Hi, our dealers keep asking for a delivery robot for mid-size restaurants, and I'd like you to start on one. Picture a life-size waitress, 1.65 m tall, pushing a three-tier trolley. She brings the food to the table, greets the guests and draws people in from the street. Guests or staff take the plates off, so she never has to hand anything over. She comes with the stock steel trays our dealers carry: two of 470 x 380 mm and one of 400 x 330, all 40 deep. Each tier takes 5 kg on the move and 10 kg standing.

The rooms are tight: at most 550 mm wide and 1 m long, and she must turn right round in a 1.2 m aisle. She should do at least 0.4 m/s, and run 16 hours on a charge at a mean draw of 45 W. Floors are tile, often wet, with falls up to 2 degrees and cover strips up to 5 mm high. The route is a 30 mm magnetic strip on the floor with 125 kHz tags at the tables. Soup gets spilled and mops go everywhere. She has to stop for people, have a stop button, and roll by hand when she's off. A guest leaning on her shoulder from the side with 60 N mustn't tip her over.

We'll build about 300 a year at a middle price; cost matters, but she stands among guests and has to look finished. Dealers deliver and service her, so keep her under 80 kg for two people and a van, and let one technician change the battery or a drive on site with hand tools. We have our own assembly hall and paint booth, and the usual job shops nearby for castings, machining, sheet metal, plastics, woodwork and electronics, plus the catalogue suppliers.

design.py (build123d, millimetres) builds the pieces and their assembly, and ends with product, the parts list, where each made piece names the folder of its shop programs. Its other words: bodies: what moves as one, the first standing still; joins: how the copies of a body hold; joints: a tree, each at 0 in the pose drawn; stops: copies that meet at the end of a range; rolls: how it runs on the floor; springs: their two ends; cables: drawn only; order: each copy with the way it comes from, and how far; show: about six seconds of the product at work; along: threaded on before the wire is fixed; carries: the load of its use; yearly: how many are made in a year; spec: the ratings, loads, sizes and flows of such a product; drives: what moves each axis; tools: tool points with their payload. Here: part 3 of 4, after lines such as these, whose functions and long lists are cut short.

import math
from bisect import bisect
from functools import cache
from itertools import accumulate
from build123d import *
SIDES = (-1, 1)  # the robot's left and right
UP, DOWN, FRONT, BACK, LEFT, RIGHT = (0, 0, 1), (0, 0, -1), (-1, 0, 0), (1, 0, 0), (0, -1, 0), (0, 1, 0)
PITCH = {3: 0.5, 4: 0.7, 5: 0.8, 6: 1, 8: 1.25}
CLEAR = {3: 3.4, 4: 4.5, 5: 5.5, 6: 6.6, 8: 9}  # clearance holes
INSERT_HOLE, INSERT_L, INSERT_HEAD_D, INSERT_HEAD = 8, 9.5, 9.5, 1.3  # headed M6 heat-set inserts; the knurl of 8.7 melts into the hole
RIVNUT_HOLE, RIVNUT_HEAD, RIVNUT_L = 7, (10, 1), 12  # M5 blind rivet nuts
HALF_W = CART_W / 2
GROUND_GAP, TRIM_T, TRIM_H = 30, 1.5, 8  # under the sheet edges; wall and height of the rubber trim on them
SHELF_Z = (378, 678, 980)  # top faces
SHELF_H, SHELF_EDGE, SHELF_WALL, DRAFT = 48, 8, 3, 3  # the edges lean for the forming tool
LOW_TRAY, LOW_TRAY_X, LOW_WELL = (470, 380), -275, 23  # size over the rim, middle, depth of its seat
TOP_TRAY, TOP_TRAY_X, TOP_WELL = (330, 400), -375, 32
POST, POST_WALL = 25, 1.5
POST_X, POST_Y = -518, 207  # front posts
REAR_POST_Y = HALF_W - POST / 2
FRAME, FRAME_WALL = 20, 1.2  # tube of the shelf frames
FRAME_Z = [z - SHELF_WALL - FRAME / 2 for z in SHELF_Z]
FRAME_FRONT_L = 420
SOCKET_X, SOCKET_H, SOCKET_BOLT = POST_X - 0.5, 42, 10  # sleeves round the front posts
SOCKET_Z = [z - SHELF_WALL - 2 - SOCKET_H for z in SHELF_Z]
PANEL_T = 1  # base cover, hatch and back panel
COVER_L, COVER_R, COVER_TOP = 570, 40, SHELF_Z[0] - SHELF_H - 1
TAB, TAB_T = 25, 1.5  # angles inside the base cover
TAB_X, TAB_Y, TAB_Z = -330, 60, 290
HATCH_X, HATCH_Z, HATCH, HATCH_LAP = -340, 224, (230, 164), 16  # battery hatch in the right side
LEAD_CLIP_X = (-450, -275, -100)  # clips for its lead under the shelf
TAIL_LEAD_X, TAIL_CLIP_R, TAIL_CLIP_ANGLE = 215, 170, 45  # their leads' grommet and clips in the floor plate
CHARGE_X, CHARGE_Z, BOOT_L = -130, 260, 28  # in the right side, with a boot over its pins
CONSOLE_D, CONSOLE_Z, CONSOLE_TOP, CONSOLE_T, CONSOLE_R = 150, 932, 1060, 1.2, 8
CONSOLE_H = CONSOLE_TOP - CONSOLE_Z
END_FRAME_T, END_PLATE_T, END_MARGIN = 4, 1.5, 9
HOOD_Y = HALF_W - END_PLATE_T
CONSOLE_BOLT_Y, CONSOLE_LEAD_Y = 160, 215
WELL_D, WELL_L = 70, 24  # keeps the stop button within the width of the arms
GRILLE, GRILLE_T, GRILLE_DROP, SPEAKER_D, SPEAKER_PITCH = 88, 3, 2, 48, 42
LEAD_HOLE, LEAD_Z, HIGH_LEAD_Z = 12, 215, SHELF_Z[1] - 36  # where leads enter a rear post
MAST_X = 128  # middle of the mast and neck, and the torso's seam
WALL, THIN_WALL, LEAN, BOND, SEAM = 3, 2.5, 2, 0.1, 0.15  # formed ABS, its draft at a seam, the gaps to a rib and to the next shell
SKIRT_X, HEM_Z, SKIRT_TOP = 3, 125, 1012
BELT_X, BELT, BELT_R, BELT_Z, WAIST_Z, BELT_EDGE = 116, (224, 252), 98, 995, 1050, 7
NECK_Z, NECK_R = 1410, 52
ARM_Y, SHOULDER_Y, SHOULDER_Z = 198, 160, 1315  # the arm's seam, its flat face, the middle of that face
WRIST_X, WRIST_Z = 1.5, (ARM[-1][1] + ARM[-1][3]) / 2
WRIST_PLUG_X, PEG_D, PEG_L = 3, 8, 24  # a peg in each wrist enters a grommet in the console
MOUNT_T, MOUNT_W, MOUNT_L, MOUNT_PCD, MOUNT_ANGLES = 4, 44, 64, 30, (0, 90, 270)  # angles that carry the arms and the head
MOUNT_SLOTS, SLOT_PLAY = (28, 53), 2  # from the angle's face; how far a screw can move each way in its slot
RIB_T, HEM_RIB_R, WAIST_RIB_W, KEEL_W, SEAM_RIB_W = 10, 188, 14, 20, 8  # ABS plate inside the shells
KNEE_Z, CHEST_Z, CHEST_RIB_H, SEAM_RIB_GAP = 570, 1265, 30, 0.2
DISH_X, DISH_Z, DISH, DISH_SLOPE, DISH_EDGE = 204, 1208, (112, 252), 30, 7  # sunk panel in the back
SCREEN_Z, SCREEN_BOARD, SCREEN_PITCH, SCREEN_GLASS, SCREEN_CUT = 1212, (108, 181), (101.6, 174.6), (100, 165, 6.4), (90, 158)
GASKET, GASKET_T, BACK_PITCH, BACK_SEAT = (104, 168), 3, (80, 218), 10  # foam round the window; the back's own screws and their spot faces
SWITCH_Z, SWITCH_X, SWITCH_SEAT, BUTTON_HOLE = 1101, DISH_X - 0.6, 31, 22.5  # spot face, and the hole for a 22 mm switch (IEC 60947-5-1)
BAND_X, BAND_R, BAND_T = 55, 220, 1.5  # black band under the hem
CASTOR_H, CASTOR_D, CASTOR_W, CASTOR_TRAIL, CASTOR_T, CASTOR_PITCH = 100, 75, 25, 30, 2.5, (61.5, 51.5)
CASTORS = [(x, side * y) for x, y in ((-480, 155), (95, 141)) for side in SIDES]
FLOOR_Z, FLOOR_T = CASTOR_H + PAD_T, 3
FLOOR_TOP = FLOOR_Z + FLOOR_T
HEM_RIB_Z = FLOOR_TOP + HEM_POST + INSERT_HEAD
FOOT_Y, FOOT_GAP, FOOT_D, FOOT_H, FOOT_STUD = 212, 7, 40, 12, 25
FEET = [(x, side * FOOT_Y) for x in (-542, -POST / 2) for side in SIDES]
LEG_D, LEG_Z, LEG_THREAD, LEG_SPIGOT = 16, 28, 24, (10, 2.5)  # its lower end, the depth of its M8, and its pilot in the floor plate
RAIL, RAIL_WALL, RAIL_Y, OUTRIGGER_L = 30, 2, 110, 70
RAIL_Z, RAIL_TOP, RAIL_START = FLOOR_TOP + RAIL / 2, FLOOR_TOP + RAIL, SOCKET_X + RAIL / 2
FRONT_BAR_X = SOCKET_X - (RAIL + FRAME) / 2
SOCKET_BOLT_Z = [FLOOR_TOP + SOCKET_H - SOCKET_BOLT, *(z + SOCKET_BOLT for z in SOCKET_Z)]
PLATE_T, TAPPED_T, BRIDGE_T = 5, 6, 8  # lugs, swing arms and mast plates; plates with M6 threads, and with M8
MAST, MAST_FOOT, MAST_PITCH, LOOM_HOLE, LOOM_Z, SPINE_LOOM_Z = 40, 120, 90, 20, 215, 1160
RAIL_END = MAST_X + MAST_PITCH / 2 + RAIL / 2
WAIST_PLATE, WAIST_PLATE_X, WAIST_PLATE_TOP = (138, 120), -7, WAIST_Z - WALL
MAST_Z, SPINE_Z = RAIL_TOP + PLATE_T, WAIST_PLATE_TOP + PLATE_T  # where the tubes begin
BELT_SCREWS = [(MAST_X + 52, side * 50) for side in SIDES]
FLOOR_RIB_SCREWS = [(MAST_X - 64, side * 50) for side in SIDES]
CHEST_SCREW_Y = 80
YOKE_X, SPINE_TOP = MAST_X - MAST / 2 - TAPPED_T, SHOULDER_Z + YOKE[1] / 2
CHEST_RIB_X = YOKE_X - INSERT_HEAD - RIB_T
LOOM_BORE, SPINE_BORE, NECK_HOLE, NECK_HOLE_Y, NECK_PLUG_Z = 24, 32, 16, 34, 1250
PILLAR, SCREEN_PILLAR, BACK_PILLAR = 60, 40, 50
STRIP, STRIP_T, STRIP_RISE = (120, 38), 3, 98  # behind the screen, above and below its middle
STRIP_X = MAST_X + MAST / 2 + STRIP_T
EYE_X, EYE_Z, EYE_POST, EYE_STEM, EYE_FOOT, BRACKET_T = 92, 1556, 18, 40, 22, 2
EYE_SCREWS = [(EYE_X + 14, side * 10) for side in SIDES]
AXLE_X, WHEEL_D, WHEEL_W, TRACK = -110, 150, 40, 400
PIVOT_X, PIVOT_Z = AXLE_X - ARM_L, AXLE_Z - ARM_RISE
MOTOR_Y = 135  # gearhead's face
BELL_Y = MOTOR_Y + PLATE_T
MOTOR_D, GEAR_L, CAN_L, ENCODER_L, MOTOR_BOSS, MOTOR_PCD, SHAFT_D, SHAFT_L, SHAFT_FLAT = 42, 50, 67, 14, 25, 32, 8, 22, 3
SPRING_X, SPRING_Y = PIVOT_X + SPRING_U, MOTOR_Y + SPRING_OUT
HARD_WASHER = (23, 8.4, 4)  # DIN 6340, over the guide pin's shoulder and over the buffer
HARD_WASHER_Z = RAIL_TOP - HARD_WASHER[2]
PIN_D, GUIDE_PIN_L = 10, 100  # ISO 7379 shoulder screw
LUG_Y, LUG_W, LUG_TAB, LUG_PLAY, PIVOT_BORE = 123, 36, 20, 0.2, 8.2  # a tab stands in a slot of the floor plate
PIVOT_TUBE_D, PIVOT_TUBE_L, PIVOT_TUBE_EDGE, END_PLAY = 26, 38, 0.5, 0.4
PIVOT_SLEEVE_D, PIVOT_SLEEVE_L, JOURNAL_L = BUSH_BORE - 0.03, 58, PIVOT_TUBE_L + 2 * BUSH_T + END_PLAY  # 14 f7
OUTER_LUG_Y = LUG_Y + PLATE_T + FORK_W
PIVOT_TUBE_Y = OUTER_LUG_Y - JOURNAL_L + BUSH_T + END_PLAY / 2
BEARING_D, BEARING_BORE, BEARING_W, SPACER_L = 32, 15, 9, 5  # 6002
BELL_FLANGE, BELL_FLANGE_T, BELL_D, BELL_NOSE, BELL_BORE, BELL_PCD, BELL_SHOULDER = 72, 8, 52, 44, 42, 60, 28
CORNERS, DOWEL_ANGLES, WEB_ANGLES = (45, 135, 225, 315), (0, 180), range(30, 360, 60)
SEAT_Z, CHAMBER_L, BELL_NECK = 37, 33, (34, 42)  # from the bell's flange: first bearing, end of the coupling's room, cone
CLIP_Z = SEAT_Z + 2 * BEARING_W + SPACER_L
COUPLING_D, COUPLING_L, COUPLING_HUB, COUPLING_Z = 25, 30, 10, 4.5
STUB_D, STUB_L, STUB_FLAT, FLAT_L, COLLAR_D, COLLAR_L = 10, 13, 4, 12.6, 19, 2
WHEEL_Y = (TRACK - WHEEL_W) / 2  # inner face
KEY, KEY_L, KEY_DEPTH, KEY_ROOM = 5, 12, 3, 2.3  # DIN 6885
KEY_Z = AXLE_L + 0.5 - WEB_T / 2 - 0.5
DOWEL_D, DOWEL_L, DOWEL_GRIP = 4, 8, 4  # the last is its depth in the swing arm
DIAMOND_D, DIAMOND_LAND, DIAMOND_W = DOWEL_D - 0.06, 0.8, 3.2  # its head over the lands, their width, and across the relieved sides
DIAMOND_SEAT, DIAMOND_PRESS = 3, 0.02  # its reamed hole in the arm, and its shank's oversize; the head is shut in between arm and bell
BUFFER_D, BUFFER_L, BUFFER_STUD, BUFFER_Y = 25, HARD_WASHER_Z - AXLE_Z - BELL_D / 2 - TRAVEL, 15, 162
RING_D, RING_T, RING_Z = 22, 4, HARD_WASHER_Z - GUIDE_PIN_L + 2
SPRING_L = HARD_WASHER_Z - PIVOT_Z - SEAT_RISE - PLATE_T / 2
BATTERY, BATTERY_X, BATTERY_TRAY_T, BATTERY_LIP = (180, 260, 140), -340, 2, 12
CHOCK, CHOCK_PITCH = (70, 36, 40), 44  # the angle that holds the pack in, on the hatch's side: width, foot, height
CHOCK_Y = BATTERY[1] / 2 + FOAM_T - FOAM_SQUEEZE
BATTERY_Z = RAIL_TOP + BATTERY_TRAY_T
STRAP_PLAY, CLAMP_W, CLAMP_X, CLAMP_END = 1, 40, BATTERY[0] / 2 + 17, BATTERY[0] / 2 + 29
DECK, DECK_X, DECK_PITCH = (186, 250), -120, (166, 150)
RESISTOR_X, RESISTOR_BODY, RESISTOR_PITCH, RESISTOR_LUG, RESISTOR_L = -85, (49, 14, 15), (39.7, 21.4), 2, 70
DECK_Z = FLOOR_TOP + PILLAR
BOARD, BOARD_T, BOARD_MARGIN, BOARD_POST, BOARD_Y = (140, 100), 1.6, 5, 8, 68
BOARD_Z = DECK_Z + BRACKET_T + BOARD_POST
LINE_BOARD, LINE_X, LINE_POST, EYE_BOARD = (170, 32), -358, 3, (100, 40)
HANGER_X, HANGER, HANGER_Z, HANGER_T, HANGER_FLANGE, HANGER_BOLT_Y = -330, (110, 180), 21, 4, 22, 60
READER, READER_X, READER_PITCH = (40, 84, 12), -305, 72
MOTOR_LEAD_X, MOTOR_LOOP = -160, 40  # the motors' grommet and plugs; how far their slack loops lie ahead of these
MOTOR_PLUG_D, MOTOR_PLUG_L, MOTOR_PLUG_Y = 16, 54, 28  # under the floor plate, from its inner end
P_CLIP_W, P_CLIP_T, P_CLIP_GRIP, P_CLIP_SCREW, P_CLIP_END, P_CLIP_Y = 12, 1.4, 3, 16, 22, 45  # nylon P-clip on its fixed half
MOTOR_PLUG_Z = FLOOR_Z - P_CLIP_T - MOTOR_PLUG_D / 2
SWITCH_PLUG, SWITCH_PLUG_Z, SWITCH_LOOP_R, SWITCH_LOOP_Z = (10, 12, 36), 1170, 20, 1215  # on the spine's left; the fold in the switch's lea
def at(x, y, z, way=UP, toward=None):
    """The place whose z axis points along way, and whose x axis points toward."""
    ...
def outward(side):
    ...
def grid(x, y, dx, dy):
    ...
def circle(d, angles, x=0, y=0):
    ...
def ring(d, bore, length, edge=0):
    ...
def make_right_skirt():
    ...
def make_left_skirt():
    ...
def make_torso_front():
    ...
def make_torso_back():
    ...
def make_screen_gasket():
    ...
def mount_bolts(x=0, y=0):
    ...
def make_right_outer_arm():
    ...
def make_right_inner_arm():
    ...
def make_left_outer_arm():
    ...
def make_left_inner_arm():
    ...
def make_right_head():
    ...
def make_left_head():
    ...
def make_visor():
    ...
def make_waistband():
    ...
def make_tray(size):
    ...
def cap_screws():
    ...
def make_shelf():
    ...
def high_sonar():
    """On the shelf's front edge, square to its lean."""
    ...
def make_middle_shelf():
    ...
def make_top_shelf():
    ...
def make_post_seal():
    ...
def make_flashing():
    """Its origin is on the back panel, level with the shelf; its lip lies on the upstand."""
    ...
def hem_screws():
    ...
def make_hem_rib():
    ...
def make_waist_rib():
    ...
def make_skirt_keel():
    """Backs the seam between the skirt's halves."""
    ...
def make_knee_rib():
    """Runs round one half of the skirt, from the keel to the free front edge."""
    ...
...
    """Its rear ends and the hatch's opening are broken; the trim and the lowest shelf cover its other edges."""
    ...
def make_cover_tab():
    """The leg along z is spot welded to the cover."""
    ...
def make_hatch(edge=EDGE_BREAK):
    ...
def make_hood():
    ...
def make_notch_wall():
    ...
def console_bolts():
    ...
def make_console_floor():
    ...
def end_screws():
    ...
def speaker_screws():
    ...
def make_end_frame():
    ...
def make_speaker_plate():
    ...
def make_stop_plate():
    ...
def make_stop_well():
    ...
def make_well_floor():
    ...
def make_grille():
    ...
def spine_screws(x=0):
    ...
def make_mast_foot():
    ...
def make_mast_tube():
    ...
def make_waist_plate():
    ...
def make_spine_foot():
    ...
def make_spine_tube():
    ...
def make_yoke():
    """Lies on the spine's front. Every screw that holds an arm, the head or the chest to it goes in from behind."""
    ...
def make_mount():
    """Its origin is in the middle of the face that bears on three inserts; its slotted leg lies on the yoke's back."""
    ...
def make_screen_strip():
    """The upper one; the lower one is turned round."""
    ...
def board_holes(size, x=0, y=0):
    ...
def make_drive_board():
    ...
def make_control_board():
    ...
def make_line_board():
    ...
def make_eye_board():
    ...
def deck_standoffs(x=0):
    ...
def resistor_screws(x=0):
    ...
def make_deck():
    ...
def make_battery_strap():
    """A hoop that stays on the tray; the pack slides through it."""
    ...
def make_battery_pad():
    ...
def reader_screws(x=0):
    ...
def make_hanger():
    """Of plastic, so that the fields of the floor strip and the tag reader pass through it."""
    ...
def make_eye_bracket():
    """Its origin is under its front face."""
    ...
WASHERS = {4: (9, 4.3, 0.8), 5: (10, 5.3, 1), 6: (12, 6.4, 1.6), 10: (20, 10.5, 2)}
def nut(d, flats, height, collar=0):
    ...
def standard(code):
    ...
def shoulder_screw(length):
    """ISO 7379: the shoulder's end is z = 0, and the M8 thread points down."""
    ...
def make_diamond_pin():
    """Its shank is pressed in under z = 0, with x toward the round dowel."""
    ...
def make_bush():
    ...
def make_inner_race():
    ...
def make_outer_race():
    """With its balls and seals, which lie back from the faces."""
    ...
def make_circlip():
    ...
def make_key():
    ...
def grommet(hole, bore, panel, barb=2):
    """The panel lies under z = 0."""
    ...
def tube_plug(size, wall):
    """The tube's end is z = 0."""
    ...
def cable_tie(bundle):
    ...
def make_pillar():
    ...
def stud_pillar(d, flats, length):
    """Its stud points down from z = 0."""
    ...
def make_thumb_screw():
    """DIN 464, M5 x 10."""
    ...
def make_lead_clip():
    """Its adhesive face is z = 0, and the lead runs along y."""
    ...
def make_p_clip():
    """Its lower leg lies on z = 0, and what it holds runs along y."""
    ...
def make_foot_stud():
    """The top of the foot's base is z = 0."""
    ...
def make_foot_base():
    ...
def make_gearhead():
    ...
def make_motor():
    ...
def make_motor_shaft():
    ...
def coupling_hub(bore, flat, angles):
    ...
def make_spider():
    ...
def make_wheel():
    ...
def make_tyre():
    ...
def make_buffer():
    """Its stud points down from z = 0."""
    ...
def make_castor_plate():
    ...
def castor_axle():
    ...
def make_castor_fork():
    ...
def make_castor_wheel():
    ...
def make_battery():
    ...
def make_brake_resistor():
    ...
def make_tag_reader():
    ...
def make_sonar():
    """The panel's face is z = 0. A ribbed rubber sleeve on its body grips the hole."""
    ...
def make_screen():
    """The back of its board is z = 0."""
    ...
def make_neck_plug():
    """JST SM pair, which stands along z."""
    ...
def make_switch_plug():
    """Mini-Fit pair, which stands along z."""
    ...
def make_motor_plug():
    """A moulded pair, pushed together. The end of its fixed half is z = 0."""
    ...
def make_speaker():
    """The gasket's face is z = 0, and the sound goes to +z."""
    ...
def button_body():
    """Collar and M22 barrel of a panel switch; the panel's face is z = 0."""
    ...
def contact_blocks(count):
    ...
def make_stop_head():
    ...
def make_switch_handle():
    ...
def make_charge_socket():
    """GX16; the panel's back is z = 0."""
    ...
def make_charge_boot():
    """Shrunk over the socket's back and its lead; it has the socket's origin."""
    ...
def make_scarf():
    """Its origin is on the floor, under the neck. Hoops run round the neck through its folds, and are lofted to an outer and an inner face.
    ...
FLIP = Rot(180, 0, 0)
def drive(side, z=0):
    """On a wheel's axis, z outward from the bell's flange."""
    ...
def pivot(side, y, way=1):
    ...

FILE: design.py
def shoulder(side, y):
    return at(MAST_X, side * y, SHOULDER_Z, outward(side), BACK)


def console_end(side, z=0):
    return at(-CONSOLE_D / 2, side * (HOOD_Y + z), CONSOLE_Z + CONSOLE_H / 2, outward(side), (-side, 0, 0))


def level(points, z, way=UP):
    return [at(x, y, z, way) for x, y in points]


def on_the_back(x, pitch):
    return [at(x, y, z, BACK) for y, z in grid(0, SCREEN_Z, *pitch)]


DRIVE_BOARD_AT, CONTROL_BOARD_AT = (Pos(DECK_X, side * BOARD_Y, BOARD_Z) for side in (1, -1))
LINE_BOARD_AT = at(LINE_X, 0, HANGER_Z + HANGER_T + LINE_POST, UP, RIGHT)
EYE_BOARD_AT = at(EYE_X - EYE_POST, 0, EYE_Z, FRONT, LEFT)
SWITCH_AT, CHARGE_AT = at(SWITCH_X, 0, SWITCH_Z, BACK), at(CHARGE_X, HALF_W, CHARGE_Z, RIGHT)
STOP_AT, SPEAKER_AT = console_end(1, -WELL_L), console_end(-1) * Pos(0, -GRILLE_DROP)
DOWEL_AT, DIAMOND_AT = (Pos(p) for p in circle(BELL_PCD, DOWEL_ANGLES))
BEARING_Z = (SEAT_Z, SEAT_Z + BEARING_W + SPACER_L)
TRAYS = [(LOW_TRAY_X, 0, SHELF_Z[0] - LOW_WELL), (LOW_TRAY_X, 0, SHELF_Z[1] - LOW_WELL), (TOP_TRAY_X, 0, SHELF_Z[2] - TOP_WELL)]
STRAP_FEET = [(BATTERY_X + side * CLAMP_X, 0) for side in SIDES]
SHOULDER_MOUNTS, NECK_MOUNT = [shoulder(side, SHOULDER_Y - INSERT_HEAD) for side in SIDES], at(MAST_X, 0, NECK_Z - INSERT_HEAD)
SCREEN_X, HIGH_SONAR_AT = STRIP_X + SCREEN_PILLAR, Pos(0, 0, SHELF_Z[1]) * high_sonar()
WELL_UNDERSIDE = SHELF_Z[1] - LOW_WELL - SHELF_WALL
TORSO_SEAMS = [at(MAST_X - side * RIB_T / 2, 0, 0, (side, 0, 0), outward(side)) for side in SIDES]
NECK_PLUG_AT = at(MAST_X, MAST / 2 + 3, NECK_PLUG_Z, UP, RIGHT)
SWITCH_PLUG_AT = at(MAST_X, -(MAST + SWITCH_PLUG[0]) / 2, SWITCH_PLUG_Z, UP, LEFT)
TAIL_CLIPS = [Pos(BAND_X, 0, FLOOR_Z) * Rot(0, 0, side * TAIL_CLIP_ANGLE) * at(TAIL_CLIP_R, 0, 0, DOWN) for side in SIDES]


def on_mounts(mounts, z):
    """On the axes of their three bolts, z from the face, and pointing away from the shell."""
    return [mount * Pos(x, y, z) * FLIP for mount in mounts for x, y in mount_bolts()]


def in_slots(lift):
    return [mount * at(MOUNT_T - MAST / 2 + lift, 0, -slot, BACK) for mount in (*SHOULDER_MOUNTS, NECK_MOUNT) for slot in MOUNT_SLOTS]


def on_chest(x):
    return [at(x, side * CHEST_SCREW_Y, CHEST_Z, BACK) for side in SIDES]


def on_posts(lift):
    return [at(-POST - lift, side * REAR_POST_Y, TAB_Z, FRONT) for side in SIDES]


# Standard parts by their job: code, places. Each goes in from its own +z.
# Medium threadlocker goes only on the all-metal threads of the castors and drive units, before any plastic is fitted. It cracks ABS, so no liquid is used anywhere else:
# the screws in the heat-set inserts are bought with a dry polyamide patch, and go in with 3 N m.
FIXINGS = {
    "Castor screw": ("ISO7380 M8x12", level(castor_screws(), CASTOR_H - CASTOR_T, DOWN)),
    "Motor screw": ("ISO4762 M4x12", [drive(s) * Pos(p) for s in SIDES for p in circle(MOTOR_PCD, CORNERS)]),
    "Motor set screw": ("ISO4026 M4x8", [drive(s, COUPLING_Z + COUPLING_HUB / 2) * at(SHAFT_FLAT + 8, 0, 0, BACK) for s in SIDES]),
    "Axle set screw": ("ISO4026 M4x8", [drive(s, COUPLING_Z + COUPLING_L - COUPLING_HUB / 2) * at(STUB_FLAT + 8, 0, 0, BACK) for s in SIDES]),
    "Dowel": (f"ISO2338 {DOWEL_D}x{DOWEL_L}", [drive(s, -DOWEL_GRIP) * DOWEL_AT for s in SIDES]),
    "Bell screw": ("ISO4762 M5x12", [drive(s, -PLATE_T) * Pos(p) * FLIP for s in SIDES for p in circle(BELL_PCD, CORNERS)]),
    "Axle screw": ("ISO7380 M6x16", [drive(s, WHEEL_Y + WHEEL_W + 2 - BELL_Y) for s in SIDES]),
    "Pivot bolt": ("ISO4762 M8x75", [pivot(s, OUTER_LUG_Y - PIVOT_SLEEVE_L, -1) for s in SIDES]),
    "Pivot nut": ("ISO10511 M8", [pivot(s, OUTER_LUG_Y + PLATE_T) for s in SIDES]),
    "Guide washer": ("ISO7089 M10", [Pos(SPRING_X, s * SPRING_Y, RING_Z - 2) for s in SIDES]),
    "Foot nut": ("ISO4035 M8", level(FEET, LEG_Z, DOWN)),
    "Clip nut": ("CLINCH M5", level(clip_screws(), FLOOR_TOP)),
    "Clip washer": ("ISO7089 M5", level(clip_screws(), FLOOR_Z - P_CLIP_GRIP, DOWN)),
    "Clip screw": ("ISO7380 M5x10", level(clip_screws(), FLOOR_Z - P_CLIP_GRIP - WASHERS[5][2], DOWN)),
    "Line board screw": ("ISO7380 M3x16", [LINE_BOARD_AT * Pos(x, y, -HANGER_T - LINE_POST) * FLIP for x, y in board_holes(LINE_BOARD)]),
    "Line board nut": ("ISO10511 M3", [LINE_BOARD_AT * Pos(x, y, BOARD_T) for x, y in board_holes(LINE_BOARD)]),
    "Reader screw": ("ISO7380 M4x10", level(reader_screws(READER_X), HANGER_Z, DOWN)),
    "Hanger nut": ("CLINCH M4", level(hanger_screws(), FLOOR_TOP)),
    "Hanger washer": ("ISO7089 M4", level(hanger_screws(), FLOOR_Z - HANGER_T, DOWN)),
    "Hanger screw": ("ISO4762 M4x12", level(hanger_screws(), FLOOR_Z - HANGER_T - WASHERS[4][2], DOWN)),
    "Floor screw": ("ISO4762 M4x12", level(deck_pillars(), FLOOR_Z, DOWN)),
    "Deck screw": ("ISO4762 M4x12", level(deck_pillars(), DECK_Z + BRACKET_T)),
    "Deck standoff": (f"STANDOFF M3x{BRACKET_T + BOARD_POST}", level(deck_standoffs(DECK_X), DECK_Z)),
    "Board screw": ("ISO7380 M3x6", level(deck_standoffs(DECK_X), BOARD_Z + BOARD_T)),
    "Resistor nut": ("CLINCH M3", level(resistor_screws(RESISTOR_X), DECK_Z, DOWN)),

    "Resistor screw": ("ISO7380 M3x6", level(resistor_screws(RESISTOR_X), DECK_Z + BRACKET_T + RESISTOR_LUG)),
    "Chock nut": ("CLINCH M5", level(chock_screws(BATTERY_X), RAIL_TOP, DOWN)),
    "Battery nut": ("CLINCH M6", level(STRAP_FEET, RAIL_TOP, DOWN)),
    "Battery screw": ("ISO4762 M6x10", level(STRAP_FEET, BATTERY_Z + BRACKET_T)),
    "Mast bolt": ("ISO4762 M8x50", level(mast_bolts(), MAST_Z)),
    "Mast nut": ("ISO10511 M8", level(mast_bolts(), FLOOR_Z, DOWN)),
    "Ladder bolt": ("ISO4762 M8x45", level(ladder_bolts(), RAIL_TOP + POST_WALL)),
    "Ladder nut": ("ISO10511 M8", level(ladder_bolts(), FLOOR_Z, DOWN)),
    "Socket screw": ("ISO4762 M6x12", [at(POST_X + POST / 2 - POST_WALL, s * POST_Y, z, FRONT) for z in SOCKET_BOLT_Z for s in SIDES]),
    "Socket nut": ("ISO10511 M6", [at(RAIL_START, s * POST_Y, z, BACK) for z in SOCKET_BOLT_Z for s in SIDES]),
    "Hatch nut": ("CLINCH M4", [at(x, HALF_W, z, LEFT) for x, z in hatch_screws()]),
    "Hatch screw": ("ISO7380 M4x6", [at(x, HALF_W + 2 * PANEL_T, z, RIGHT) for x, z in hatch_screws()]),
    "Tab nut": ("CLINCH M5", level(tab_screws(), FLOOR_Z, DOWN)),
    "Tab screw": ("ISO4762 M5x8", level(tab_screws(), FLOOR_TOP + TAB_T)),
    "Post nut": (f"RIVNUT M5x{RIVNUT_L}", on_posts(0)),
    "Post screw": ("ISO7380 M5x16", on_posts(RIVNUT_HEAD[1] + TAB_T)),
    "Strap screw": ("ISO4762 M6x8", [at(POST_WALL - POST, y, z, BACK) for y, z in strap_screws()]),
    "Shelf nut": (f"RIVNUT M5x{RIVNUT_L}", [p for z in SHELF_Z[:2] for p in level(cap_screws(), z - SHELF_WALL)]),
    "Shelf screw": ("ISO7380 M5x16", [p for z in SHELF_Z[:2] for p in level(cap_screws(), z + 1.5)]),
    "Console nut": ("CLINCH M6", level(console_bolts(), CONSOLE_Z + CONSOLE_T)),
    "Console bolt": ("ISO4762 M6x10", level(console_bolts(), CONSOLE_Z - POST_WALL, DOWN)),
    "Speaker screw": ("ISO7380 M3x10", [console_end(-1, END_PLATE_T + GRILLE_T) * Pos(p) for p in speaker_screws()]),
    "Speaker nut": ("ISO4032 M3", [console_end(-1, -2) * Pos(p) * FLIP for p in speaker_screws()]),
    "End screw": ("ISO7380 M4x6", [console_end(s, END_PLATE_T) * Pos(p) for s in SIDES for p in end_screws()]),
    "Hem insert": (f"HEATSET M6x{INSERT_L}", level(hem_screws(), HEM_RIB_Z, DOWN)),
    "Hem screw": ("ISO4762 M6x30", level(hem_screws(), FLOOR_Z, DOWN)),
    "Waistband washer": ("ISO7089 M5", level(BELT_SCREWS, WAIST_Z)),
    "Waistband screw": ("ISO4762 M5x10", level(BELT_SCREWS, WAIST_Z + 1)),
    "Spine screw": ("ISO4762 M6x12", level(spine_screws(MAST_X), SPINE_Z)),
    "Shoulder insert": (f"HEATSET M6x{INSERT_L}", on_mounts(SHOULDER_MOUNTS, INSERT_HEAD)),
    "Shoulder bolt": ("ISO4762 M6x16", on_mounts(SHOULDER_MOUNTS, -MOUNT_T)),
    "Wrist peg": (f"ISO2338 {PEG_D}x{PEG_L}", [at(WRIST_PLUG_X + RIB_T, s * ARM_Y, WRIST_Z, FRONT) for s in SIDES]),
    "Neck insert": (f"HEATSET M6x{INSERT_L}", on_mounts([NECK_MOUNT], INSERT_HEAD)),
    "Neck screw": ("ISO4762 M6x16", on_mounts([NECK_MOUNT], -MOUNT_T)),
    "Mount washer": ("ISO7089 M6", in_slots(0)),
    "Mount screw": ("ISO4762 M6x12", in_slots(WASHERS[6][2])),
    "Bracket screw": ("TAPPING 3.5x9.5", level(EYE_SCREWS, NECK_Z + RIB_T + BRACKET_T)),
    "Eye standoff": (f"STANDOFF M3x{BRACKET_T + EYE_POST}", [EYE_BOARD_AT * Pos(x, y, -BRACKET_T - EYE_POST) for x, y in board_holes(EYE_BOARD)]),
    "Eye board screw": ("ISO7380 M3x6", [EYE_BOARD_AT * Pos(x, y, BOARD_T) for x, y in board_holes(EYE_BOARD)]),
    "Rib washer": ("ISO7089 M5", level(FLOOR_RIB_SCREWS, WAIST_Z + RIB_T)),
    "Rib screw": ("ISO4762 M5x20", level(FLOOR_RIB_SCREWS, WAIST_Z + RIB_T + 1)),
    "Chest insert": (f"HEATSET M6x{INSERT_L}", on_chest(CHEST_RIB_X + RIB_T)),
    "Chest washer": ("ISO7089 M6", on_chest(YOKE_X + TAPPED_T)),
    "Chest screw": ("ISO4762 M6x16", on_chest(YOKE_X + TAPPED_T + WASHERS[6][2])),
    "Screen screw": ("ISO7380 M3x6", on_the_back(SCREEN_X + BOARD_T, SCREEN_PITCH)),
    "Back washer": ("ISO7089 M4", on_the_back(SWITCH_X, BACK_PITCH)),
    "Back screw": ("ISO7380 M4x10", on_the_back(SWITCH_X + WASHERS[4][2], BACK_PITCH)),
}


def spread(piece, places):
    return [place * piece for place in places]


def fixings(name):
    code, places = FIXINGS[name]
    return spread(standard(code), places)


if __name__ == "__main__":
    assembly = Compound(children=[
        Pos(0, 0, FLOOR_Z) * make_floor_plate(),  # Floor plate-1
        *spread(make_castor_pad(), level(CASTORS, CASTOR_H)),  # Castor pad
        *spread(make_lug(), [pivot(s, OUTER_LUG_Y) for s in SIDES]),  # Lug
        *spread(make_inner_lug(), [pivot(s, LUG_Y) for s in SIDES]),  # Inner lug
        *spread(make_leg(), level(FEET, LEG_Z)),  # Leg
        *spread(make_foot_stud(), level(FEET, FOOT_GAP + FOOT_H)),  # Foot stud
        *spread(make_foot_base(), level(FEET, FOOT_GAP + FOOT_H)),  # Foot base
        *spread(make_hem_post(), level(hem_screws(), FLOOR_TOP)),  # Hem post
        *spread(make_socket(), [at(SOCKET_X, s * POST_Y, FLOOR_TOP + SOCKET_H, DOWN) for s in SIDES]),  # Base socket
        at(SOCKET_X, RAIL / 2 - POST_Y, RAIL_Z, RIGHT, UP) * make_front_rail(),  # Front rail-1
        *spread(make_long_rail(), [at(RAIL_START, s * RAIL_Y, RAIL_Z, BACK, UP) for s in SIDES]),  # Long rail
        *spread(make_mast_rail(), [at(MAST_X + s * MAST_PITCH / 2, RAIL / 2 - RAIL_Y, RAIL_Z, RIGHT, UP) for s in SIDES]),  # Mast rail
        *spread(make_crush_tube(), level(ladder_bolts() + mast_bolts(), FLOOR_TOP)),  # Crush tube
        *spread(make_outrigger(), [at(PIVOT_X, s * (RAIL_Y + RAIL / 2), RAIL_Z, outward(s)) for s in SIDES]),  # Outrigger
        *spread(tube_plug(RAIL, RAIL_WALL), [*(at(RAIL_END, s * RAIL_Y, RAIL_Z, BACK) for s in SIDES), *(at(PIVOT_X, s * (RAIL_Y + RAIL / 2 + OUTRIGGER_L), RAIL_Z, outward(s)) for s in SIDES)]),  # Rail plug
        *spread(make_spring_bridge(), [at(SPRING_X, -SPRING_Y, RAIL_TOP + BRIDGE_T, DOWN), at(SPRING_X, SPRING_Y, RAIL_TOP)]),  # Spring bridge
        at(BATTERY_X, 0, RAIL_TOP, UP, RIGHT) * make_battery_tray(),  # Battery tray-1
        Pos(0, 0, GROUND_GAP) * make_bumper_band(),  # Bumper band-1
        Pos(0, 0, GROUND_GAP) * edge_trim(band_section),  # Band trim-1
        *spread(make_sonar(), tail_sonars()),  # Tail sonar
        *spread(grommet(LOOM_HOLE, 15, FLOOR_T, 0.8), level(floor_grommets(), FLOOR_TOP)),  # Floor grommet
        *spread(make_castor_plate(), level(CASTORS, CASTOR_H)),  # Castor plate
        *spread(make_castor_fork(), level(CASTORS, CASTOR_H)),  # Castor fork
        *spread(make_castor_wheel(), [p * castor_axle() for p in level(CASTORS, CASTOR_H)]),  # Castor wheel
        Pos(PIVOT_X, -MOTOR_Y, PIVOT_Z) * make_left_swing_arm(),  # Left swing arm-1
        Pos(PIVOT_X, MOTOR_Y, PIVOT_Z) * make_right_swing_arm(),  # Right swing arm-1
        *spread(make_pivot_tube(), [pivot(s, PIVOT_TUBE_Y) for s in SIDES]),  # Pivot tube
        *spread(make_bush(), [pivot(s, PIVOT_TUBE_Y, -1) for s in SIDES]),  # Inner bush
        *spread(make_bush(), [pivot(s, PIVOT_TUBE_Y + PIVOT_TUBE_L) for s in SIDES]),  # Outer bush
        *spread(make_pivot_sleeve(), [pivot(s, OUTER_LUG_Y, -1) for s in SIDES]),  # Pivot sleeve
        *spread(make_gearhead(), [drive(s, -PLATE_T) for s in SIDES]),  # Gearhead
        *spread(make_motor(), [drive(s, -PLATE_T - GEAR_L) for s in SIDES]),  # Motor
        *spread(make_motor_shaft(), [drive(s, -PLATE_T) for s in SIDES]),  # Motor shaft
        *spread(coupling_hub(SHAFT_D, SHAFT_FLAT, (0, 180)), [drive(s, COUPLING_Z) for s in SIDES]),  # Motor hub
        *spread(make_spider(), [drive(s, COUPLING_Z + COUPLING_HUB) for s in SIDES]),  # Spider
        *spread(coupling_hub(STUB_D, STUB_FLAT, (90, 270)), [drive(s, COUPLING_Z + COUPLING_L) * FLIP for s in SIDES]),  # Axle hub
        *spread(make_bell(), [drive(s) for s in SIDES]),  # Bell
        *spread(make_outer_race(), [drive(s, z) for s in SIDES for z in BEARING_Z]),  # Outer race
        *spread(make_inner_race(), [drive(s, z) for s in SIDES for z in BEARING_Z]),  # Inner race
        *spread(make_outer_spacer(), [drive(s, SEAT_Z + BEARING_W) for s in SIDES]),  # Outer spacer
        *spread(make_inner_spacer(), [drive(s, z + BEARING_W) for s in SIDES for z in BEARING_Z]),  # Inner spacer
        *spread(make_circlip(), [drive(s, CLIP_Z) for s in SIDES]),  # Circlip
        *spread(make_axle(), [drive(s, SEAT_Z) for s in SIDES]),  # Axle
        *spread(make_key(), [drive(s, SEAT_Z + KEY_Z) * at(BEARING_BORE / 2 - KEY_DEPTH, 0, 0, BACK, UP) for s in SIDES]),  # Key
        *spread(make_wheel(), [drive(s, WHEEL_Y - BELL_Y) for s in SIDES]),  # Wheel
        *spread(make_tyre(), [drive(s, WHEEL_Y - BELL_Y) for s in SIDES]),  # Tyre
        *spread(ring(22, CLEAR[6], 2), [drive(s, WHEEL_Y + WHEEL_W - BELL_Y) for s in SIDES]),  # Axle washer
        *spread(make_spring(), [Pos(SPRING_X, s * SPRING_Y, HARD_WASHER_Z - SPRING_L) for s in SIDES]),  # Spring
        *spread(shoulder_screw(GUIDE_PIN_L), [at(SPRING_X, s * SPRING_Y, HARD_WASHER_Z, DOWN) for s in SIDES]),  # Guide pin
        *spread(make_rebound_ring(), [Pos(SPRING_X, s * SPRING_Y, RING_Z) for s in SIDES]),  # Rebound ring
        *spread(make_buffer(), [at(AXLE_X, s * BUFFER_Y, HARD_WASHER_Z, DOWN) for s in SIDES]),  # Buffer
        *spread(ring(*HARD_WASHER), [Pos(x, s * y, HARD_WASHER_Z) for s in SIDES for x, y in ((AXLE_X, BUFFER_Y), (SPRING_X, SPRING_Y))]),  # Hard washer
        *spread(make_motor_plug(), [at(MOTOR_LEAD_X, s * MOTOR_PLUG_Y, MOTOR_PLUG_Z, outward(s)) for s in SIDES]),  # Motor plug
        *spread(make_p_clip(), [at(MOTOR_LEAD_X, s * P_CLIP_Y, FLOOR_Z, DOWN, FRONT) for s in SIDES]),  # Plug clip
        Pos(HANGER_X, 0, HANGER_Z) * make_hanger(),  # Hanger-1
        LINE_BOARD_AT * make_line_board(),  # Line board-1
        *spread(ring(6, 3.2, LINE_POST), [LINE_BOARD_AT * Pos(x, y, -LINE_POST) for x, y in board_holes(LINE_BOARD)]),  # Line spacer
        Pos(READER_X, 0, HANGER_Z + HANGER_T) * make_tag_reader(),  # Tag reader-1
        *spread(make_pillar(), level(deck_pillars(), FLOOR_TOP)),  # Deck pillar
        Pos(DECK_X, 0, DECK_Z) * make_deck(),  # Deck-1
        DRIVE_BOARD_AT * make_drive_board(),  # Drive board-1
        CONTROL_BOARD_AT * make_control_board(),  # Control board-1
        Pos(RESISTOR_X, 0, DECK_Z + BRACKET_T) * make_brake_resistor(),  # Brake resistor-1
        *spread(grommet(LOOM_HOLE, 15, 2), [at(MOTOR_LEAD_X, 0, DECK_Z + BRACKET_T), at(MAST_X - MAST / 2, 0, LOOM_Z, FRONT), at(MAST_X + MAST / 2, 0, SPINE_LOOM_Z, BACK)]),  # Loom grommet
        Pos(MOTOR_LEAD_X, 0, DECK_Z + BRACKET_T + 1.5) * cable_tie(11),  # Deck tie-1
        Pos(BATTERY_X, 0, BATTERY_Z) * make_battery(),  # Battery-1
        Pos(BATTERY_X, 0, BATTERY_Z) * make_battery_strap(),  # Battery strap-1
        at(BATTERY_X, CHOCK_Y, BATTERY_Z, UP, RIGHT) * make_battery_chock(),  # Battery chock-1
        at(BATTERY_X, CHOCK_Y, BATTERY_Z + CHOCK[2] / 2 + 3, LEFT) * make_battery_pad(),  # Battery pad-1
        *spread(make_thumb_screw(), level(chock_screws(BATTERY_X), BATTERY_Z + BRACKET_T)),  # Chock screw
        Pos(MAST_X, 0, RAIL_TOP) * make_mast_foot(),  # Mast foot-1
        Pos(MAST_X, 0, MAST_Z) * make_mast_tube(),  # Mast tube-1
        Pos(MAST_X, 0, WAIST_PLATE_TOP - TAPPED_T) * make_waist_plate(),  # Waist plate-1
        Pos(MAST_X, 0, WAIST_PLATE_TOP) * grommet(LOOM_BORE, 15, TAPPED_T, 0.8),  # Waist grommet-1
        Pos(MAST_X, 0, WAIST_PLATE_TOP + 1.5) * cable_tie(13.8),  # Mast tie-1
        *spread(make_rear_post(), [Pos(-POST / 2, s * REAR_POST_Y, FLOOR_TOP) for s in SIDES]),  # Rear post
        at(-POST / 2, POST - HALF_W, RAIL_TOP + POST / 2, RIGHT, DOWN) * make_foot_rung(),  # Foot rung-1
        *spread(make_tier_rung(), [at(-POST / 2, POST - HALF_W, z, RIGHT, FRONT) for z in FRAME_Z[:2]]),  # Tier rung
        at(-POST / 2, POST - HALF_W, CONSOLE_Z - POST / 2, RIGHT, UP) * make_top_rung(),  # Top rung-1
        at(0, 0, 0, BACK) * make_back_panel(),  # Back panel-1
        *spread(grommet(LEAD_HOLE, 8, POST_WALL), [at(-POST, s * REAR_POST_Y, z, FRONT) for z in (LEAD_Z, HIGH_LEAD_Z) for s in SIDES]),  # Post grommet
        *spread(make_front_post(), [Pos(POST_X, s * POST_Y, FLOOR_TOP) for s in SIDES]),  # Front post
        Location() * make_base_cover(),  # Base cover-1
        Pos(0, 0, GROUND_GAP) * edge_trim(cover_section),  # Cover trim-1
        *spread(make_cover_tab(), [*(at(TAB_X, s * HALF_W, FLOOR_TOP, UP, outward(-s)) for s in SIDES), *(at(PANEL_T - COVER_L, s * TAB_Y, FLOOR_TOP) for s in SIDES), *(at(-POST - RIVNUT_HEAD[1], s * HALF_W, TAB_Z, FRONT, outward(-s)) for s in SIDES)]),  # Cover tab
        at(HATCH_X, HALF_W + PANEL_T, HATCH_Z, RIGHT) * make_hatch(),  # Hatch-1
        *spread(make_sonar(), front_sonars() + corner_sonars()),  # Sonar
        CHARGE_AT * make_charge_socket(),  # Charge socket-1
        CHARGE_AT * Pos(0, 0, PANEL_T) * nut(16, 18, 2),  # Charge socket nut-1
        CHARGE_AT * make_charge_boot(),  # Charge boot-1
        *spread(make_socket(), [Pos(SOCKET_X, s * POST_Y, z) for z in SOCKET_Z for s in SIDES]),  # Socket
        *spread(make_side_bar(), [at(RAIL_START, s * POST_Y, z, BACK, UP) for z in FRAME_Z[:2] for s in SIDES]),  # Side bar
        *spread(make_top_side_bar(), [at(RAIL_START, s * POST_Y, FRAME_Z[2], BACK, UP) for s in SIDES]),  # Top side bar
        *spread(make_front_bar(), [at(FRONT_BAR_X, -FRAME_FRONT_L / 2, z, RIGHT) for z in FRAME_Z]),  # Front bar
        *spread(tube_plug(FRAME, FRAME_WALL), [at(FRONT_BAR_X, s * FRAME_FRONT_L / 2, z, outward(s)) for z in FRAME_Z for s in SIDES]),  # Bar plug
        *spread(make_rear_strap(), [at(-POST, 0, z, FRONT) for z in FRAME_Z[:2]]),  # Rear strap
        Pos(0, 0, SHELF_Z[0]) * make_shelf(),  # Shelf-1
        Pos(0, 0, SHELF_Z[1]) * make_middle_shelf(),  # Middle shelf-1
        HIGH_SONAR_AT * make_sonar(),  # Shelf sonar-1
        *spread(make_lead_clip(), [at(x, 0, WELL_UNDERSIDE, DOWN, RIGHT) for x in LEAD_CLIP_X] + TAIL_CLIPS),  # Lead clip
        *spread(make_post_seal(), [Pos(POST_X, s * POST_Y, SHELF_Z[0]) for s in SIDES]),  # Post seal
        *spread(make_flashing(), [Pos(0, 0, z) for z in SHELF_Z[:2]]),  # Flashing
        *spread(ring(20, 5.3, 1.5), [p for z in SHELF_Z[:2] for p in level(cap_screws(), z)]),  # Shelf washer
        Pos(0, 0, SHELF_Z[2]) * make_top_shelf(),  # Top shelf-1
        *spread(make_tray(LOW_TRAY), [Pos(p) for p in TRAYS[:2]]),  # Tray
        Pos(TRAYS[2]) * make_tray(TOP_TRAY),  # Top tray-1
        Pos(0, 0, CONSOLE_Z) * make_hood(),  # Hood-1
        Pos(0, 0, CONSOLE_Z) * make_notch_wall(),  # Notch wall-1
        Pos(0, 0, CONSOLE_Z) * make_console_floor(),  # Console floor-1
        *spread(grommet(LEAD_HOLE, 8, CONSOLE_T), [at(-POST / 2, s * CONSOLE_LEAD_Y, CONSOLE_Z + CONSOLE_T) for s in SIDES]),  # Console grommet
        *spread(grommet(LEAD_HOLE, PEG_D, CONSOLE_T), [at(0, s * ARM_Y, WRIST_Z, BACK) for s in SIDES]),  # Wrist grommet
        *spread(cable_tie(4), [at(-POST / 2, s * CONSOLE_LEAD_Y, CONSOLE_Z + CONSOLE_T + 1.5, UP, RIGHT) for s in SIDES]),  # Console tie
        *spread(make_end_frame(), [console_end(s, -END_FRAME_T) for s in SIDES]),  # End frame
        console_end(-1) * make_speaker_plate(),  # Speaker plate-1
        SPEAKER_AT * Pos(0, 0, END_PLATE_T) * make_grille(),  # Grille-1
        SPEAKER_AT * make_speaker(),  # Speaker-1
        console_end(1) * make_stop_plate(),  # Stop plate-1
        STOP_AT * make_stop_well(),  # Stop well-1
        STOP_AT * Pos(0, 0, -END_PLATE_T) * make_well_floor(),  # Well floor-1
        STOP_AT * button_body(),  # Stop body-1
        STOP_AT * make_stop_head(),  # Stop head-1
        STOP_AT * Pos(0, 0, -END_PLATE_T) * FLIP * ring(29, 22, 6),  # Stop nut-1
        STOP_AT * Pos(0, 0, -16) * contact_blocks(2),  # Stop contacts-1
        Location() * make_left_skirt(),  # Left skirt-1
        Location() * make_right_skirt(),  # Right skirt-1
        Pos(0, 0, HEM_RIB_Z) * make_hem_rib(),  # Hem rib-1
        *spread(make_knee_rib(), [at(0, 0, KNEE_Z + RIB_T, DOWN), at(0, 0, KNEE_Z)]),  # Knee rib
        Pos(0, 0, SKIRT_TOP - RIB_T) * make_waist_rib(),  # Waist rib-1
        at(0, RIB_T / 2, 0, LEFT) * make_skirt_keel(),  # Skirt keel-1
        Location() * make_waistband(),  # Waistband-1
        Pos(MAST_X, 0, WAIST_PLATE_TOP) * make_spine_foot(),  # Spine foot-1
        Pos(MAST_X, 0, SPINE_Z) * make_spine_tube(),  # Spine tube-1
        Pos(MAST_X, 0, SPINE_TOP) * tube_plug(MAST, RAIL_WALL),  # Spine plug-1
        at(YOKE_X, 0, SHOULDER_Z, BACK) * make_yoke(),  # Yoke-1
        *spread(make_screen_strip(), [at(STRIP_X - STRIP_T, 0, SCREEN_Z + s * STRIP_RISE, BACK, outward(s)) for s in SIDES]),  # Screen strip
        *spread(stud_pillar(3, 5.5, SCREEN_PILLAR), on_the_back(STRIP_X, SCREEN_PITCH)),  # Screen pillar
        *spread(stud_pillar(4, 7, BACK_PILLAR), on_the_back(STRIP_X, BACK_PITCH)),  # Back pillar
        *spread(make_mount(), [*SHOULDER_MOUNTS, NECK_MOUNT]),  # Mount
        NECK_PLUG_AT * make_neck_plug(),  # Neck plug-1
        SWITCH_PLUG_AT * make_switch_plug(),  # Switch plug-1
        Location() * make_left_inner_arm(),  # Left inner arm-1
        Location() * make_left_outer_arm(),  # Left outer arm-1
        Location() * make_right_inner_arm(),  # Right inner arm-1
        Location() * make_right_outer_arm(),  # Right outer arm-1
        *spread(make_shoulder_plate(), [shoulder(s, SHOULDER_Y + THIN_WALL) for s in SIDES]),  # Shoulder plate
        *spread(make_wrist_plug(), [at(WRIST_PLUG_X, s * ARM_Y, WRIST_Z, BACK, DOWN) for s in SIDES]),  # Wrist plug
        *spread(make_arm_rib(), [at(0, s * ARM_Y + RIB_T / 2, 0, LEFT) for s in SIDES]),  # Arm rib
        Pos(0, 0, NECK_Z) * make_neck_ring(),  # Neck ring-1
        Pos(EYE_X, 0, NECK_Z + RIB_T) * make_eye_bracket(),  # Eye bracket-1
        EYE_BOARD_AT * make_eye_board(),  # Eye board-1
        Location() * make_left_head(),  # Left head-1
        Location() * make_right_head(),  # Right head-1
        at(0, RIB_T / 2, 0, LEFT) * make_head_rib(),  # Head rib-1
        Location() * make_visor(),  # Visor-1
        Location() * make_torso_front(),  # Torso front-1
        Pos(0, 0, WAIST_Z) * make_floor_rib(),  # Floor rib-1
        at(CHEST_RIB_X, 0, CHEST_Z, BACK) * make_chest_rib(),  # Chest rib-1
        *spread(make_side_rib(), TORSO_SEAMS),  # Side rib
        *spread(make_shoulder_rib(), TORSO_SEAMS),  # Shoulder rib
        Location() * make_torso_back(),  # Torso back-1
        at(SCREEN_X, 0, SCREEN_Z, BACK) * make_screen(),  # Screen-1
        at(DISH_X - WALL, 0, SCREEN_Z, FRONT) * make_screen_gasket(),  # Screen gasket-1
        SWITCH_AT * button_body(),  # Switch body-1
        SWITCH_AT * make_switch_handle(),  # Switch handle-1
        at(DISH_X - WALL, 0, SWITCH_Z, FRONT) * ring(29, 22, 6),  # Switch nut-1
        SWITCH_AT * Pos(0, 0, -16) * Rot(0, 0, 90) * contact_blocks(2),  # Switch contacts-1

        Pos(MAST_X, 0, 0) * make_scarf(),  # Scarf-1
        *fixings("Castor screw"),  # Castor screw
        *fixings("Motor screw"),  # Motor screw
        *fixings("Motor set screw"),  # Motor set screw
        *fixings("Axle set screw"),  # Axle set screw
        *fixings("Dowel"),  # Dowel
        *spread(make_diamond_pin(), [drive(s) * DIAMOND_AT for s in SIDES]),  # Diamond pin
        *fixings("Bell screw"),  # Bell screw
        *fixings("Axle screw"),  # Axle screw
        *fixings("Pivot bolt"),  # Pivot bolt
        *fixings("Pivot nut"),  # Pivot nut
        *fixings("Guide washer"),  # Guide washer
        *fixings("Foot nut"),  # Foot nut
        *fixings("Clip nut"),  # Clip nut
        *fixings("Clip washer"),  # Clip washer
        *fixings("Clip screw"),  # Clip screw
        *fixings("Line board screw"),  # Line board screw
        *fixings("Line board nut"),  # Line board nut
        *fixings("Reader screw"),  # Reader screw
        *fixings("Hanger nut"),  # Hanger nut
        *fixings("Hanger washer"),  # Hanger washer
        *fixings("Hanger screw"),  # Hanger screw
        *fixings("Floor screw"),  # Floor screw
        *fixings("Deck screw"),  # Deck screw
        *fixings("Deck standoff"),  # Deck standoff
        *fixings("Board screw"),  # Board screw
        *fixings("Resistor nut"),  # Resistor nut
        *fixings("Resistor screw"),  # Resistor screw
        *fixings("Chock nut"),  # Chock nut
        *fixings("Battery nut"),  # Battery nut
        *fixings("Battery screw"),  # Battery screw
        *fixings("Mast bolt"),  # Mast bolt
        *fixings("Mast nut"),  # Mast nut
        *fixings("Ladder bolt"),  # Ladder bolt
        *fixings("Ladder nut"),  # Ladder nut
        *fixings("Socket screw"),  # Socket screw
        *fixings("Socket nut"),  # Socket nut
        *fixings("Hatch nut"),  # Hatch nut
        *fixings("Hatch screw"),  # Hatch screw
        *fixings("Tab nut"),  # Tab nut
        *fixings("Tab screw"),  # Tab screw
        *fixings("Post nut"),  # Post nut
        *fixings("Post screw"),  # Post screw
        *fixings("Strap screw"),  # Strap screw
        *fixings("Shelf nut"),  # Shelf nut
        *fixings("Shelf screw"),  # Shelf screw
        *fixings("Console nut"),  # Console nut
        *fixings("Console bolt"),  # Console bolt
        *fixings("Speaker screw"),  # Speaker screw
        *fixings("Speaker nut"),  # Speaker nut
        *fixings("End screw"),  # End screw
        *fixings("Hem insert"),  # Hem insert
        *fixings("Hem screw"),  # Hem screw
        *fixings("Waistband washer"),  # Waistband washer
        *fixings("Waistband screw"),  # Waistband screw
        *fixings("Spine screw"),  # Spine screw
        *fixings("Shoulder insert"),  # Shoulder insert
        *fixings("Shoulder bolt"),  # Shoulder bolt
        *fixings("Wrist peg"),  # Wrist peg
        *fixings("Neck insert"),  # Neck insert
        *fixings("Neck screw"),  # Neck screw
        *fixings("Mount washer"),  # Mount washer
        *fixings("Mount screw"),  # Mount screw
        *fixings("Bracket screw"),  # Bracket screw
        *fixings("Eye standoff"),  # Eye standoff
        *fixings("Eye board screw"),  # Eye board screw
        *fixings("Rib washer"),  # Rib washer
        *fixings("Rib screw"),  # Rib screw
        *fixings("Chest insert"),  # Chest insert
        *fixings("Chest washer"),  # Chest washer
        *fixings("Chest screw"),  # Chest screw
        *fixings("Screen screw"),  # Screen screw
        *fixings("Back washer"),  # Back washer
        *fixings("Back screw"),  # Back screw
    ])


# The product

WHITE, YELLOW, RED, DARK_RED, BLACK = "white paint", "#e0a80a paint", "#b81c10 paint", "#9c1616 paint", "black paint"
STEEL, SHEET_STEEL, ALUMINIUM, SHEET_ALUMINIUM = "mild steel S235", "steel DC01", "aluminium 6061-T6", "aluminium 5052-H32"
MADE = [
    (STEEL, BLACK, "Floor plate, Castor pad, Lug, Inner lug, Leg, Hem post, Front rail, Long rail, Mast rail, Crush tube, Outrigger, Spring bridge, Left swing arm, "
                   "Right swing arm, Pivot tube, Mast foot, Mast tube, Waist plate, Spine foot, Spine tube, Yoke, Mount, Screen strip"),
    (STEEL, RED, "Rear post, Foot rung, Tier rung, Top rung, Front post, Socket, Side bar, Top side bar, Front bar, Rear strap, End frame"),
    (STEEL, DARK_RED, "Stop well"),
    (STEEL, "blackened steel", "Inner spacer, Outer spacer"),
    (SHEET_STEEL, BLACK, "Battery tray, Bumper band"),
    (SHEET_STEEL, YELLOW, "Base cover, Cover tab, Hatch"),
    (SHEET_STEEL, DARK_RED, "Back panel, Hood, Notch wall, Console floor, Speaker plate, Stop plate, Well floor"),
    (SHEET_STEEL, "zinc steel", "Battery strap, Battery chock"),
    ("steel C45", "blackened steel", "Axle, Pivot sleeve"),
    ("spring steel", "blackened steel", "Spring"),
    (ALUMINIUM, "aluminium", "Bell"),
    (SHEET_ALUMINIUM, "aluminium", "Deck, Eye bracket"),
    ("rubber", "black rubber", "Rebound ring"),
    ("silicone", "#b81c10 rubber", "Post seal"),
    ("foam", "black foam", "Battery pad, Screen gasket"),
    ("ABS", WHITE, "Left skirt, Right skirt, Torso back, Left inner arm, Left outer arm, Right inner arm, Right outer arm, Left head, Right head"),
    ("ABS", YELLOW, "Waistband, Torso front"),
    ("ABS", RED, "Shelf, Middle shelf, Top shelf"),
    ("ABS", "white plastic", "Hem rib, Knee rib, Waist rib, Skirt keel, Floor rib, Chest rib, Side rib, Shoulder rib, Arm rib, Head rib, Neck ring, Shoulder plate, Wrist plug"),
    ("ABS", "black plastic", "Grille, Hanger"),
    ("acrylic", "black plastic", "Visor"),  # smoked: it looks black, and the eyes shine through it
    ("FR4", "green plastic", "Drive board, Control board, Line board, Eye board"),
]


def thread(male, d, start, end, x=0, y=0, pitch=None):
    return {"male": male, "d": d, "pitch": pitch or PITCH[d], "from": [x, y, start], "to": [x, y, end]}


def bought(name, material, finish, grams, *threads, **words):
    return {"bought": name, "material": material, "finish": finish, "grams": grams, **({"threads": list(threads)} if threads else {}), **words}


def brass_pillar(d, length, grams):
    return bought(f"male-female hexagon standoff M{d} x {length} + {2 * d}", "brass", "brass", grams, thread(True, d, 0, -2 * d), thread(False, d, length, length - 2 * d))


def patch_screw(length, grams):
    return bought(f"socket cap screw M6 x {length}, 8.8, with a dry polyamide locking patch to DIN 267-28", "steel", "blackened steel", grams, thread(True, 6, 0, -length))


def rubber_grommet(hole, bore, panel):
    return bought(f"rubber grommet for a {hole} mm hole, {hole} x {bore}, {panel} mm panel", "rubber", "black rubber", hole / 10, flexible=True)


GEARMOTOR = "planetary gear motor 42 mm, 24 V, 2.8 A, 100:1, 60 rpm, 5 N m, with Hall encoder"
CASTOR = "swivel castor 75 mm on ball races, rubber tread, four M8 on 61.5 x 51.5, 75 kg"
STOP = "latching emergency stop button, 22 mm hole, 40 mm mushroom, 2 NC, 24 V 6 A"
SWITCH = "rotary main switch, 22 mm hole, 3 positions (push, off, on), 1 NO + 1 NC, 24 V 6 A, insulated for 250 V"
CHARGE = "charging socket GX16, 3 pins, 7 A"
SONAR = "flush ultrasonic sensor in a rubber sleeve, 18 mm hole, 5 V, 0.1 W, 30 to 1500 mm, 60 degree beam"
FOOT = "levelling foot, fixed base M8 x 25, base 40, 100 kg"
WHEEL = "drive wheel 150 x 40, polyurethane tyre on an aluminium centre, bore 15 with a 5 mm keyway"
HUB_THREAD = {"male": False, "d": 4, "pitch": PITCH[4], "from": [COUPLING_D / 2, 0, COUPLING_HUB / 2], "to": [STUB_D / 2, 0, COUPLING_HUB / 2]}
BOUGHT = {
    "Gearhead": bought(GEARMOTOR, "steel and zinc", "steel", 350, *(thread(False, 4, 0, -8, x, y) for x, y in circle(MOTOR_PCD, CORNERS))),
    "Motor": bought(GEARMOTOR, "zinc steel", "zinc steel", 352),
    "Motor shaft": bought(GEARMOTOR, "steel C45", "steel", 12),
    "Motor hub": bought("jaw coupling hub, 25 mm, D bore 8 x 7", "steel", "steel", 43, HUB_THREAD),
    "Axle hub": bought("jaw coupling hub, 25 mm, D bore 10 x 9", "steel", "steel", 41, HUB_THREAD),
    "Spider": bought("jaw coupling spider, 25 mm, 98 Shore A, 9 N m", "TPU", "red plastic", 3),
    "Outer race": {"bought": "BEARING 6002"},
    "Inner race": {"bought": "BEARING 6002"},
    "Circlip": bought("bore circlip DIN 472 32 x 1.2, groove 33.7 x 1.3", "spring steel", "blackened steel", 2.3, flexible=True),
    "Key": bought("parallel key DIN6885 A 5 x 5 x 12, steel C45", "steel C45", "steel", 2.1),
    "Diamond pin": bought(f"diamond locating pin, shank {DIAMOND_SEAT + DIAMOND_PRESS:g} x {DOWEL_GRIP}, head {DIAMOND_D:g} x {DOWEL_L - DOWEL_GRIP}, hardened", "hardened steel", "steel", 0.5),
    "Axle washer": bought("washer DIN 440, 6.6 x 22 x 2", "steel", "zinc steel", 5.4),
    **dict.fromkeys(("Inner bush", "Outer bush"), bought("flanged sintered bush 14 x 20 x 14, flange 26 x 3", "sintered bronze SINT-A50, oil-soaked", "bronze", 19.1)),
    "Wheel": bought(WHEEL, "aluminium", "aluminium", 590),
    "Tyre": bought(WHEEL, "rubber", "grey rubber", 205),
    "Hard washer": bought("hardened washer DIN 6340, 8.4 x 23 x 4, 350 HV", "hardened steel", "blackened steel", 11),
    "Guide pin": bought(f"shoulder screw {PIN_D} x {GUIDE_PIN_L}, M8, ISO 7379, 12.9", "alloy steel 12.9", "blackened steel", 76, thread(True, 8, -2.8, -13)),
    "Buffer": bought("rubber bump stop 25 x 30, 70 Shore A, M8 stud", "rubber", "black rubber", 28, thread(True, 8, 0, -BUFFER_STUD)),
    "Castor plate": bought(CASTOR, "zinc steel", "zinc steel", 153),
    "Castor fork": bought(CASTOR, "zinc steel", "zinc steel", 194),
    "Castor wheel": bought(CASTOR, "rubber", "grey rubber", 87),
    "Foot stud": bought(FOOT, "zinc steel", "blackened steel", 11.5, thread(True, 8, 0, FOOT_STUD)),
    "Foot base": bought(FOOT, "PA6", "black plastic", 6),
    "Deck pillar": bought("hexagon pillar M4 x 60, bored through, tapped at both ends", "brass", "brass", 16, thread(False, 4, 0, 12), thread(False, 4, PILLAR, PILLAR - 12)),
    "Screen pillar": brass_pillar(3, SCREEN_PILLAR, 8.9),
    "Back pillar": brass_pillar(4, BACK_PILLAR, 18),
    **dict.fromkeys(("Hem insert", "Shoulder insert", "Neck insert", "Chest insert"),
                    bought(f"headed heat-set insert M6 x {INSERT_L}, for a {INSERT_HOLE} mm hole", "brass", "brass", 2.3, thread(False, 6, INSERT_HEAD, -INSERT_L))),
    "Hem screw": patch_screw(30, 8.3),
    **dict.fromkeys(("Shoulder bolt", "Neck screw", "Chest screw"), patch_screw(16, 5.8)),
    **dict.fromkeys(("Shelf nut", "Post nut"), bought("blind rivet nut M5, flat head, sheet 0.5-3, steel", "zinc steel", "zinc steel", 2, thread(False, 5, 5.5 - RIVNUT_L, -RIVNUT_L))),
    "Chock screw": bought("knurled thumb screw M5 x 10, with collar, head 20 x 11.5", "stainless steel 303", "stainless steel", 15.4, thread(True, 5, 0, -10)),
    "Line spacer": bought("round spacer M3 x 3, bore 3.2, outside 6, nylon", "PA6", "white plastic", 0.1),
    "Lead clip": bought("self-adhesive cable clip 16 x 16, for leads to 5 mm", "PA6", "black plastic", 0.6),
    "Plug clip": bought("nylon P-clip 16 mm, 12 wide, M5, black", "PA6", "black plastic", 1.6),
    "Flashing": bought("self-adhesive silicone lip profile 31 x 14, food grade, 410 long", "silicone", "#9c1616 rubber", 31),
    "Charge boot": bought("adhesive-lined heat-shrink boot, 16 to 5 mm", "LDPE", "black plastic", 1.5),
    "Cover trim": bought("rubber edge trim, U 4 x 8 for 1 mm sheet, 1570 long", "rubber EPDM", "black rubber", 48),
    "Band trim": bought("rubber edge trim, U 4.5 x 8 for 1.5 mm sheet, 800 long", "rubber EPDM", "black rubber", 26),
    "Floor grommet": bought("push-in rubber grommet, 20 mm hole in 3 mm plate", "rubber", "black rubber", 2, flexible=True),
    "Waist grommet": bought("push-in rubber grommet, 24 mm hole in 6 mm plate", "rubber", "black rubber", 3, flexible=True),
    "Rail plug": bought("ribbed insert for square tube 30 x 30 x 2", "HDPE", "black plastic", 4),
    "Spine plug": bought("ribbed insert for square tube 40 x 40 x 2", "HDPE", "black plastic", 7),
    "Bar plug": bought("ribbed insert for square tube 20 x 20 x 1.2", "HDPE", "black plastic", 2),
    "Loom grommet": rubber_grommet(LOOM_HOLE, 15, 2),
    "Post grommet": rubber_grommet(LEAD_HOLE, 8, POST_WALL),
    **dict.fromkeys(("Console grommet", "Wrist grommet"), rubber_grommet(LEAD_HOLE, 8, CONSOLE_T)),
    **dict.fromkeys(("Deck tie", "Mast tie", "Console tie"), bought("cable tie 2.5 x 100, cut off", "PA6", "black plastic", 0.2)),
    "Battery": bought("LiFePO4 battery pack 25.6 V 30 Ah, with protection board (BMS), thermistor and XT60 outlet", "ABS", "#2850a0 plastic", 6800),
    "Brake resistor": bought("aluminium-housed resistor 8.2 ohm, 50 W", "aluminium", "#c8a030 paint", 29),
    "Tag reader": bought("RFID tag reader 125 kHz, potted, 5 V, 0.4 W", "ABS", "black plastic", 55, *(thread(False, 4, 0, 8, x, y) for x, y in reader_screws())),
    "Sonar": bought(SONAR, "PBT", "#c08c08 plastic", 12),
    "Shelf sonar": bought(SONAR, "PBT", "#9c1616 plastic", 12),
    "Tail sonar": bought("sealed ultrasonic parking sensor in a rubber sleeve, 18 mm hole, 5 V, 0.1 W, 30 to 1500 mm, beam 110 degrees wide and 50 high", "PBT", "black plastic", 12),
    "Charge socket": bought(CHARGE, "zinc alloy, nickel plated", "nickel", 12, thread(True, 16, 0, 11.5, pitch=1)),
    "Charge socket nut": bought(CHARGE, "brass, nickel plated", "nickel", 1.4, thread(False, 16, 0, 2, pitch=1)),
    "Speaker": bought("loudspeaker 4 ohm 5 W, 52 mm square frame", "steel", "#20282a plastic", 106),
    "Stop body": bought(STOP, "PA6", "yellow plastic", 14, thread(True, 22, 0, -16, pitch=1.5)),
    "Stop head": bought(STOP, "PA6", "red plastic", 14),
    "Stop nut": bought(STOP, "PA6", "grey plastic", 4, thread(False, 22, 0, 6, pitch=1.5)),
    "Stop contacts": bought(STOP, "PA6", "grey plastic", 28),
    "Switch body": bought(SWITCH, "PA6", "black plastic", 12, thread(True, 22, 0, -16, pitch=1.5)),
    "Switch handle": bought(SWITCH, "PA6", "black plastic", 7),
    "Switch nut": bought(SWITCH, "PA6", "grey plastic", 3, thread(False, 22, 0, 6, pitch=1.5)),
    "Switch contacts": bought(SWITCH, "PA6", "grey plastic", 28),
    "Screen": bought("7 inch serial capacitive touch screen module, board 181 x 108, 5 V, 2.5 W", "glass", "black plastic", 265),
    "Neck plug": bought("JST SM plug and socket, 3 pins, keyed, 3 A", "PA6", "black plastic", 2),
    "Switch plug": bought("Mini-Fit plug and socket, 4 pins, keyed and latched, 9 A", "PA6", "white plastic", 5),
    "Motor plug": bought("sealed in-line plug and socket, 2 + 4 pins, keyed, IP66, 10 A", "PVC", "black plastic", 14),
    "Shelf washer": bought("sealing washer M5 x 20, steel with a bonded EPDM face", "steel", "blackened steel", 3.4),
    "Tray": bought("serving tray 470 x 380 x 40, deep drawn", "stainless steel 304", "chrome", 1250),
    "Top tray": bought("serving tray 400 x 330 x 40, deep drawn", "stainless steel 304", "chrome", 955),
    "Scarf": bought("silk neck scarf 600 x 600", "fabric", "#a8307c fabric", 30),
}
PIECES = {name: {"folder": name.lower().replace(" ", "_"), "material": material, "finish": finish} for material, finish, names in MADE for name in names.split(", ")}
PIECES["Base socket"] = {**PIECES["Socket"], "finish": BLACK}
PIECES |= {name: {"bought": code} for name, (code, _) in FIXINGS.items()} | BOUGHT
for name in ("End screw", "Back screw"):
    PIECES[name]["finish"] = "zinc steel"


def named(name, *numbers):
    return [f"{name}-{k}" for k in numbers or [1]]
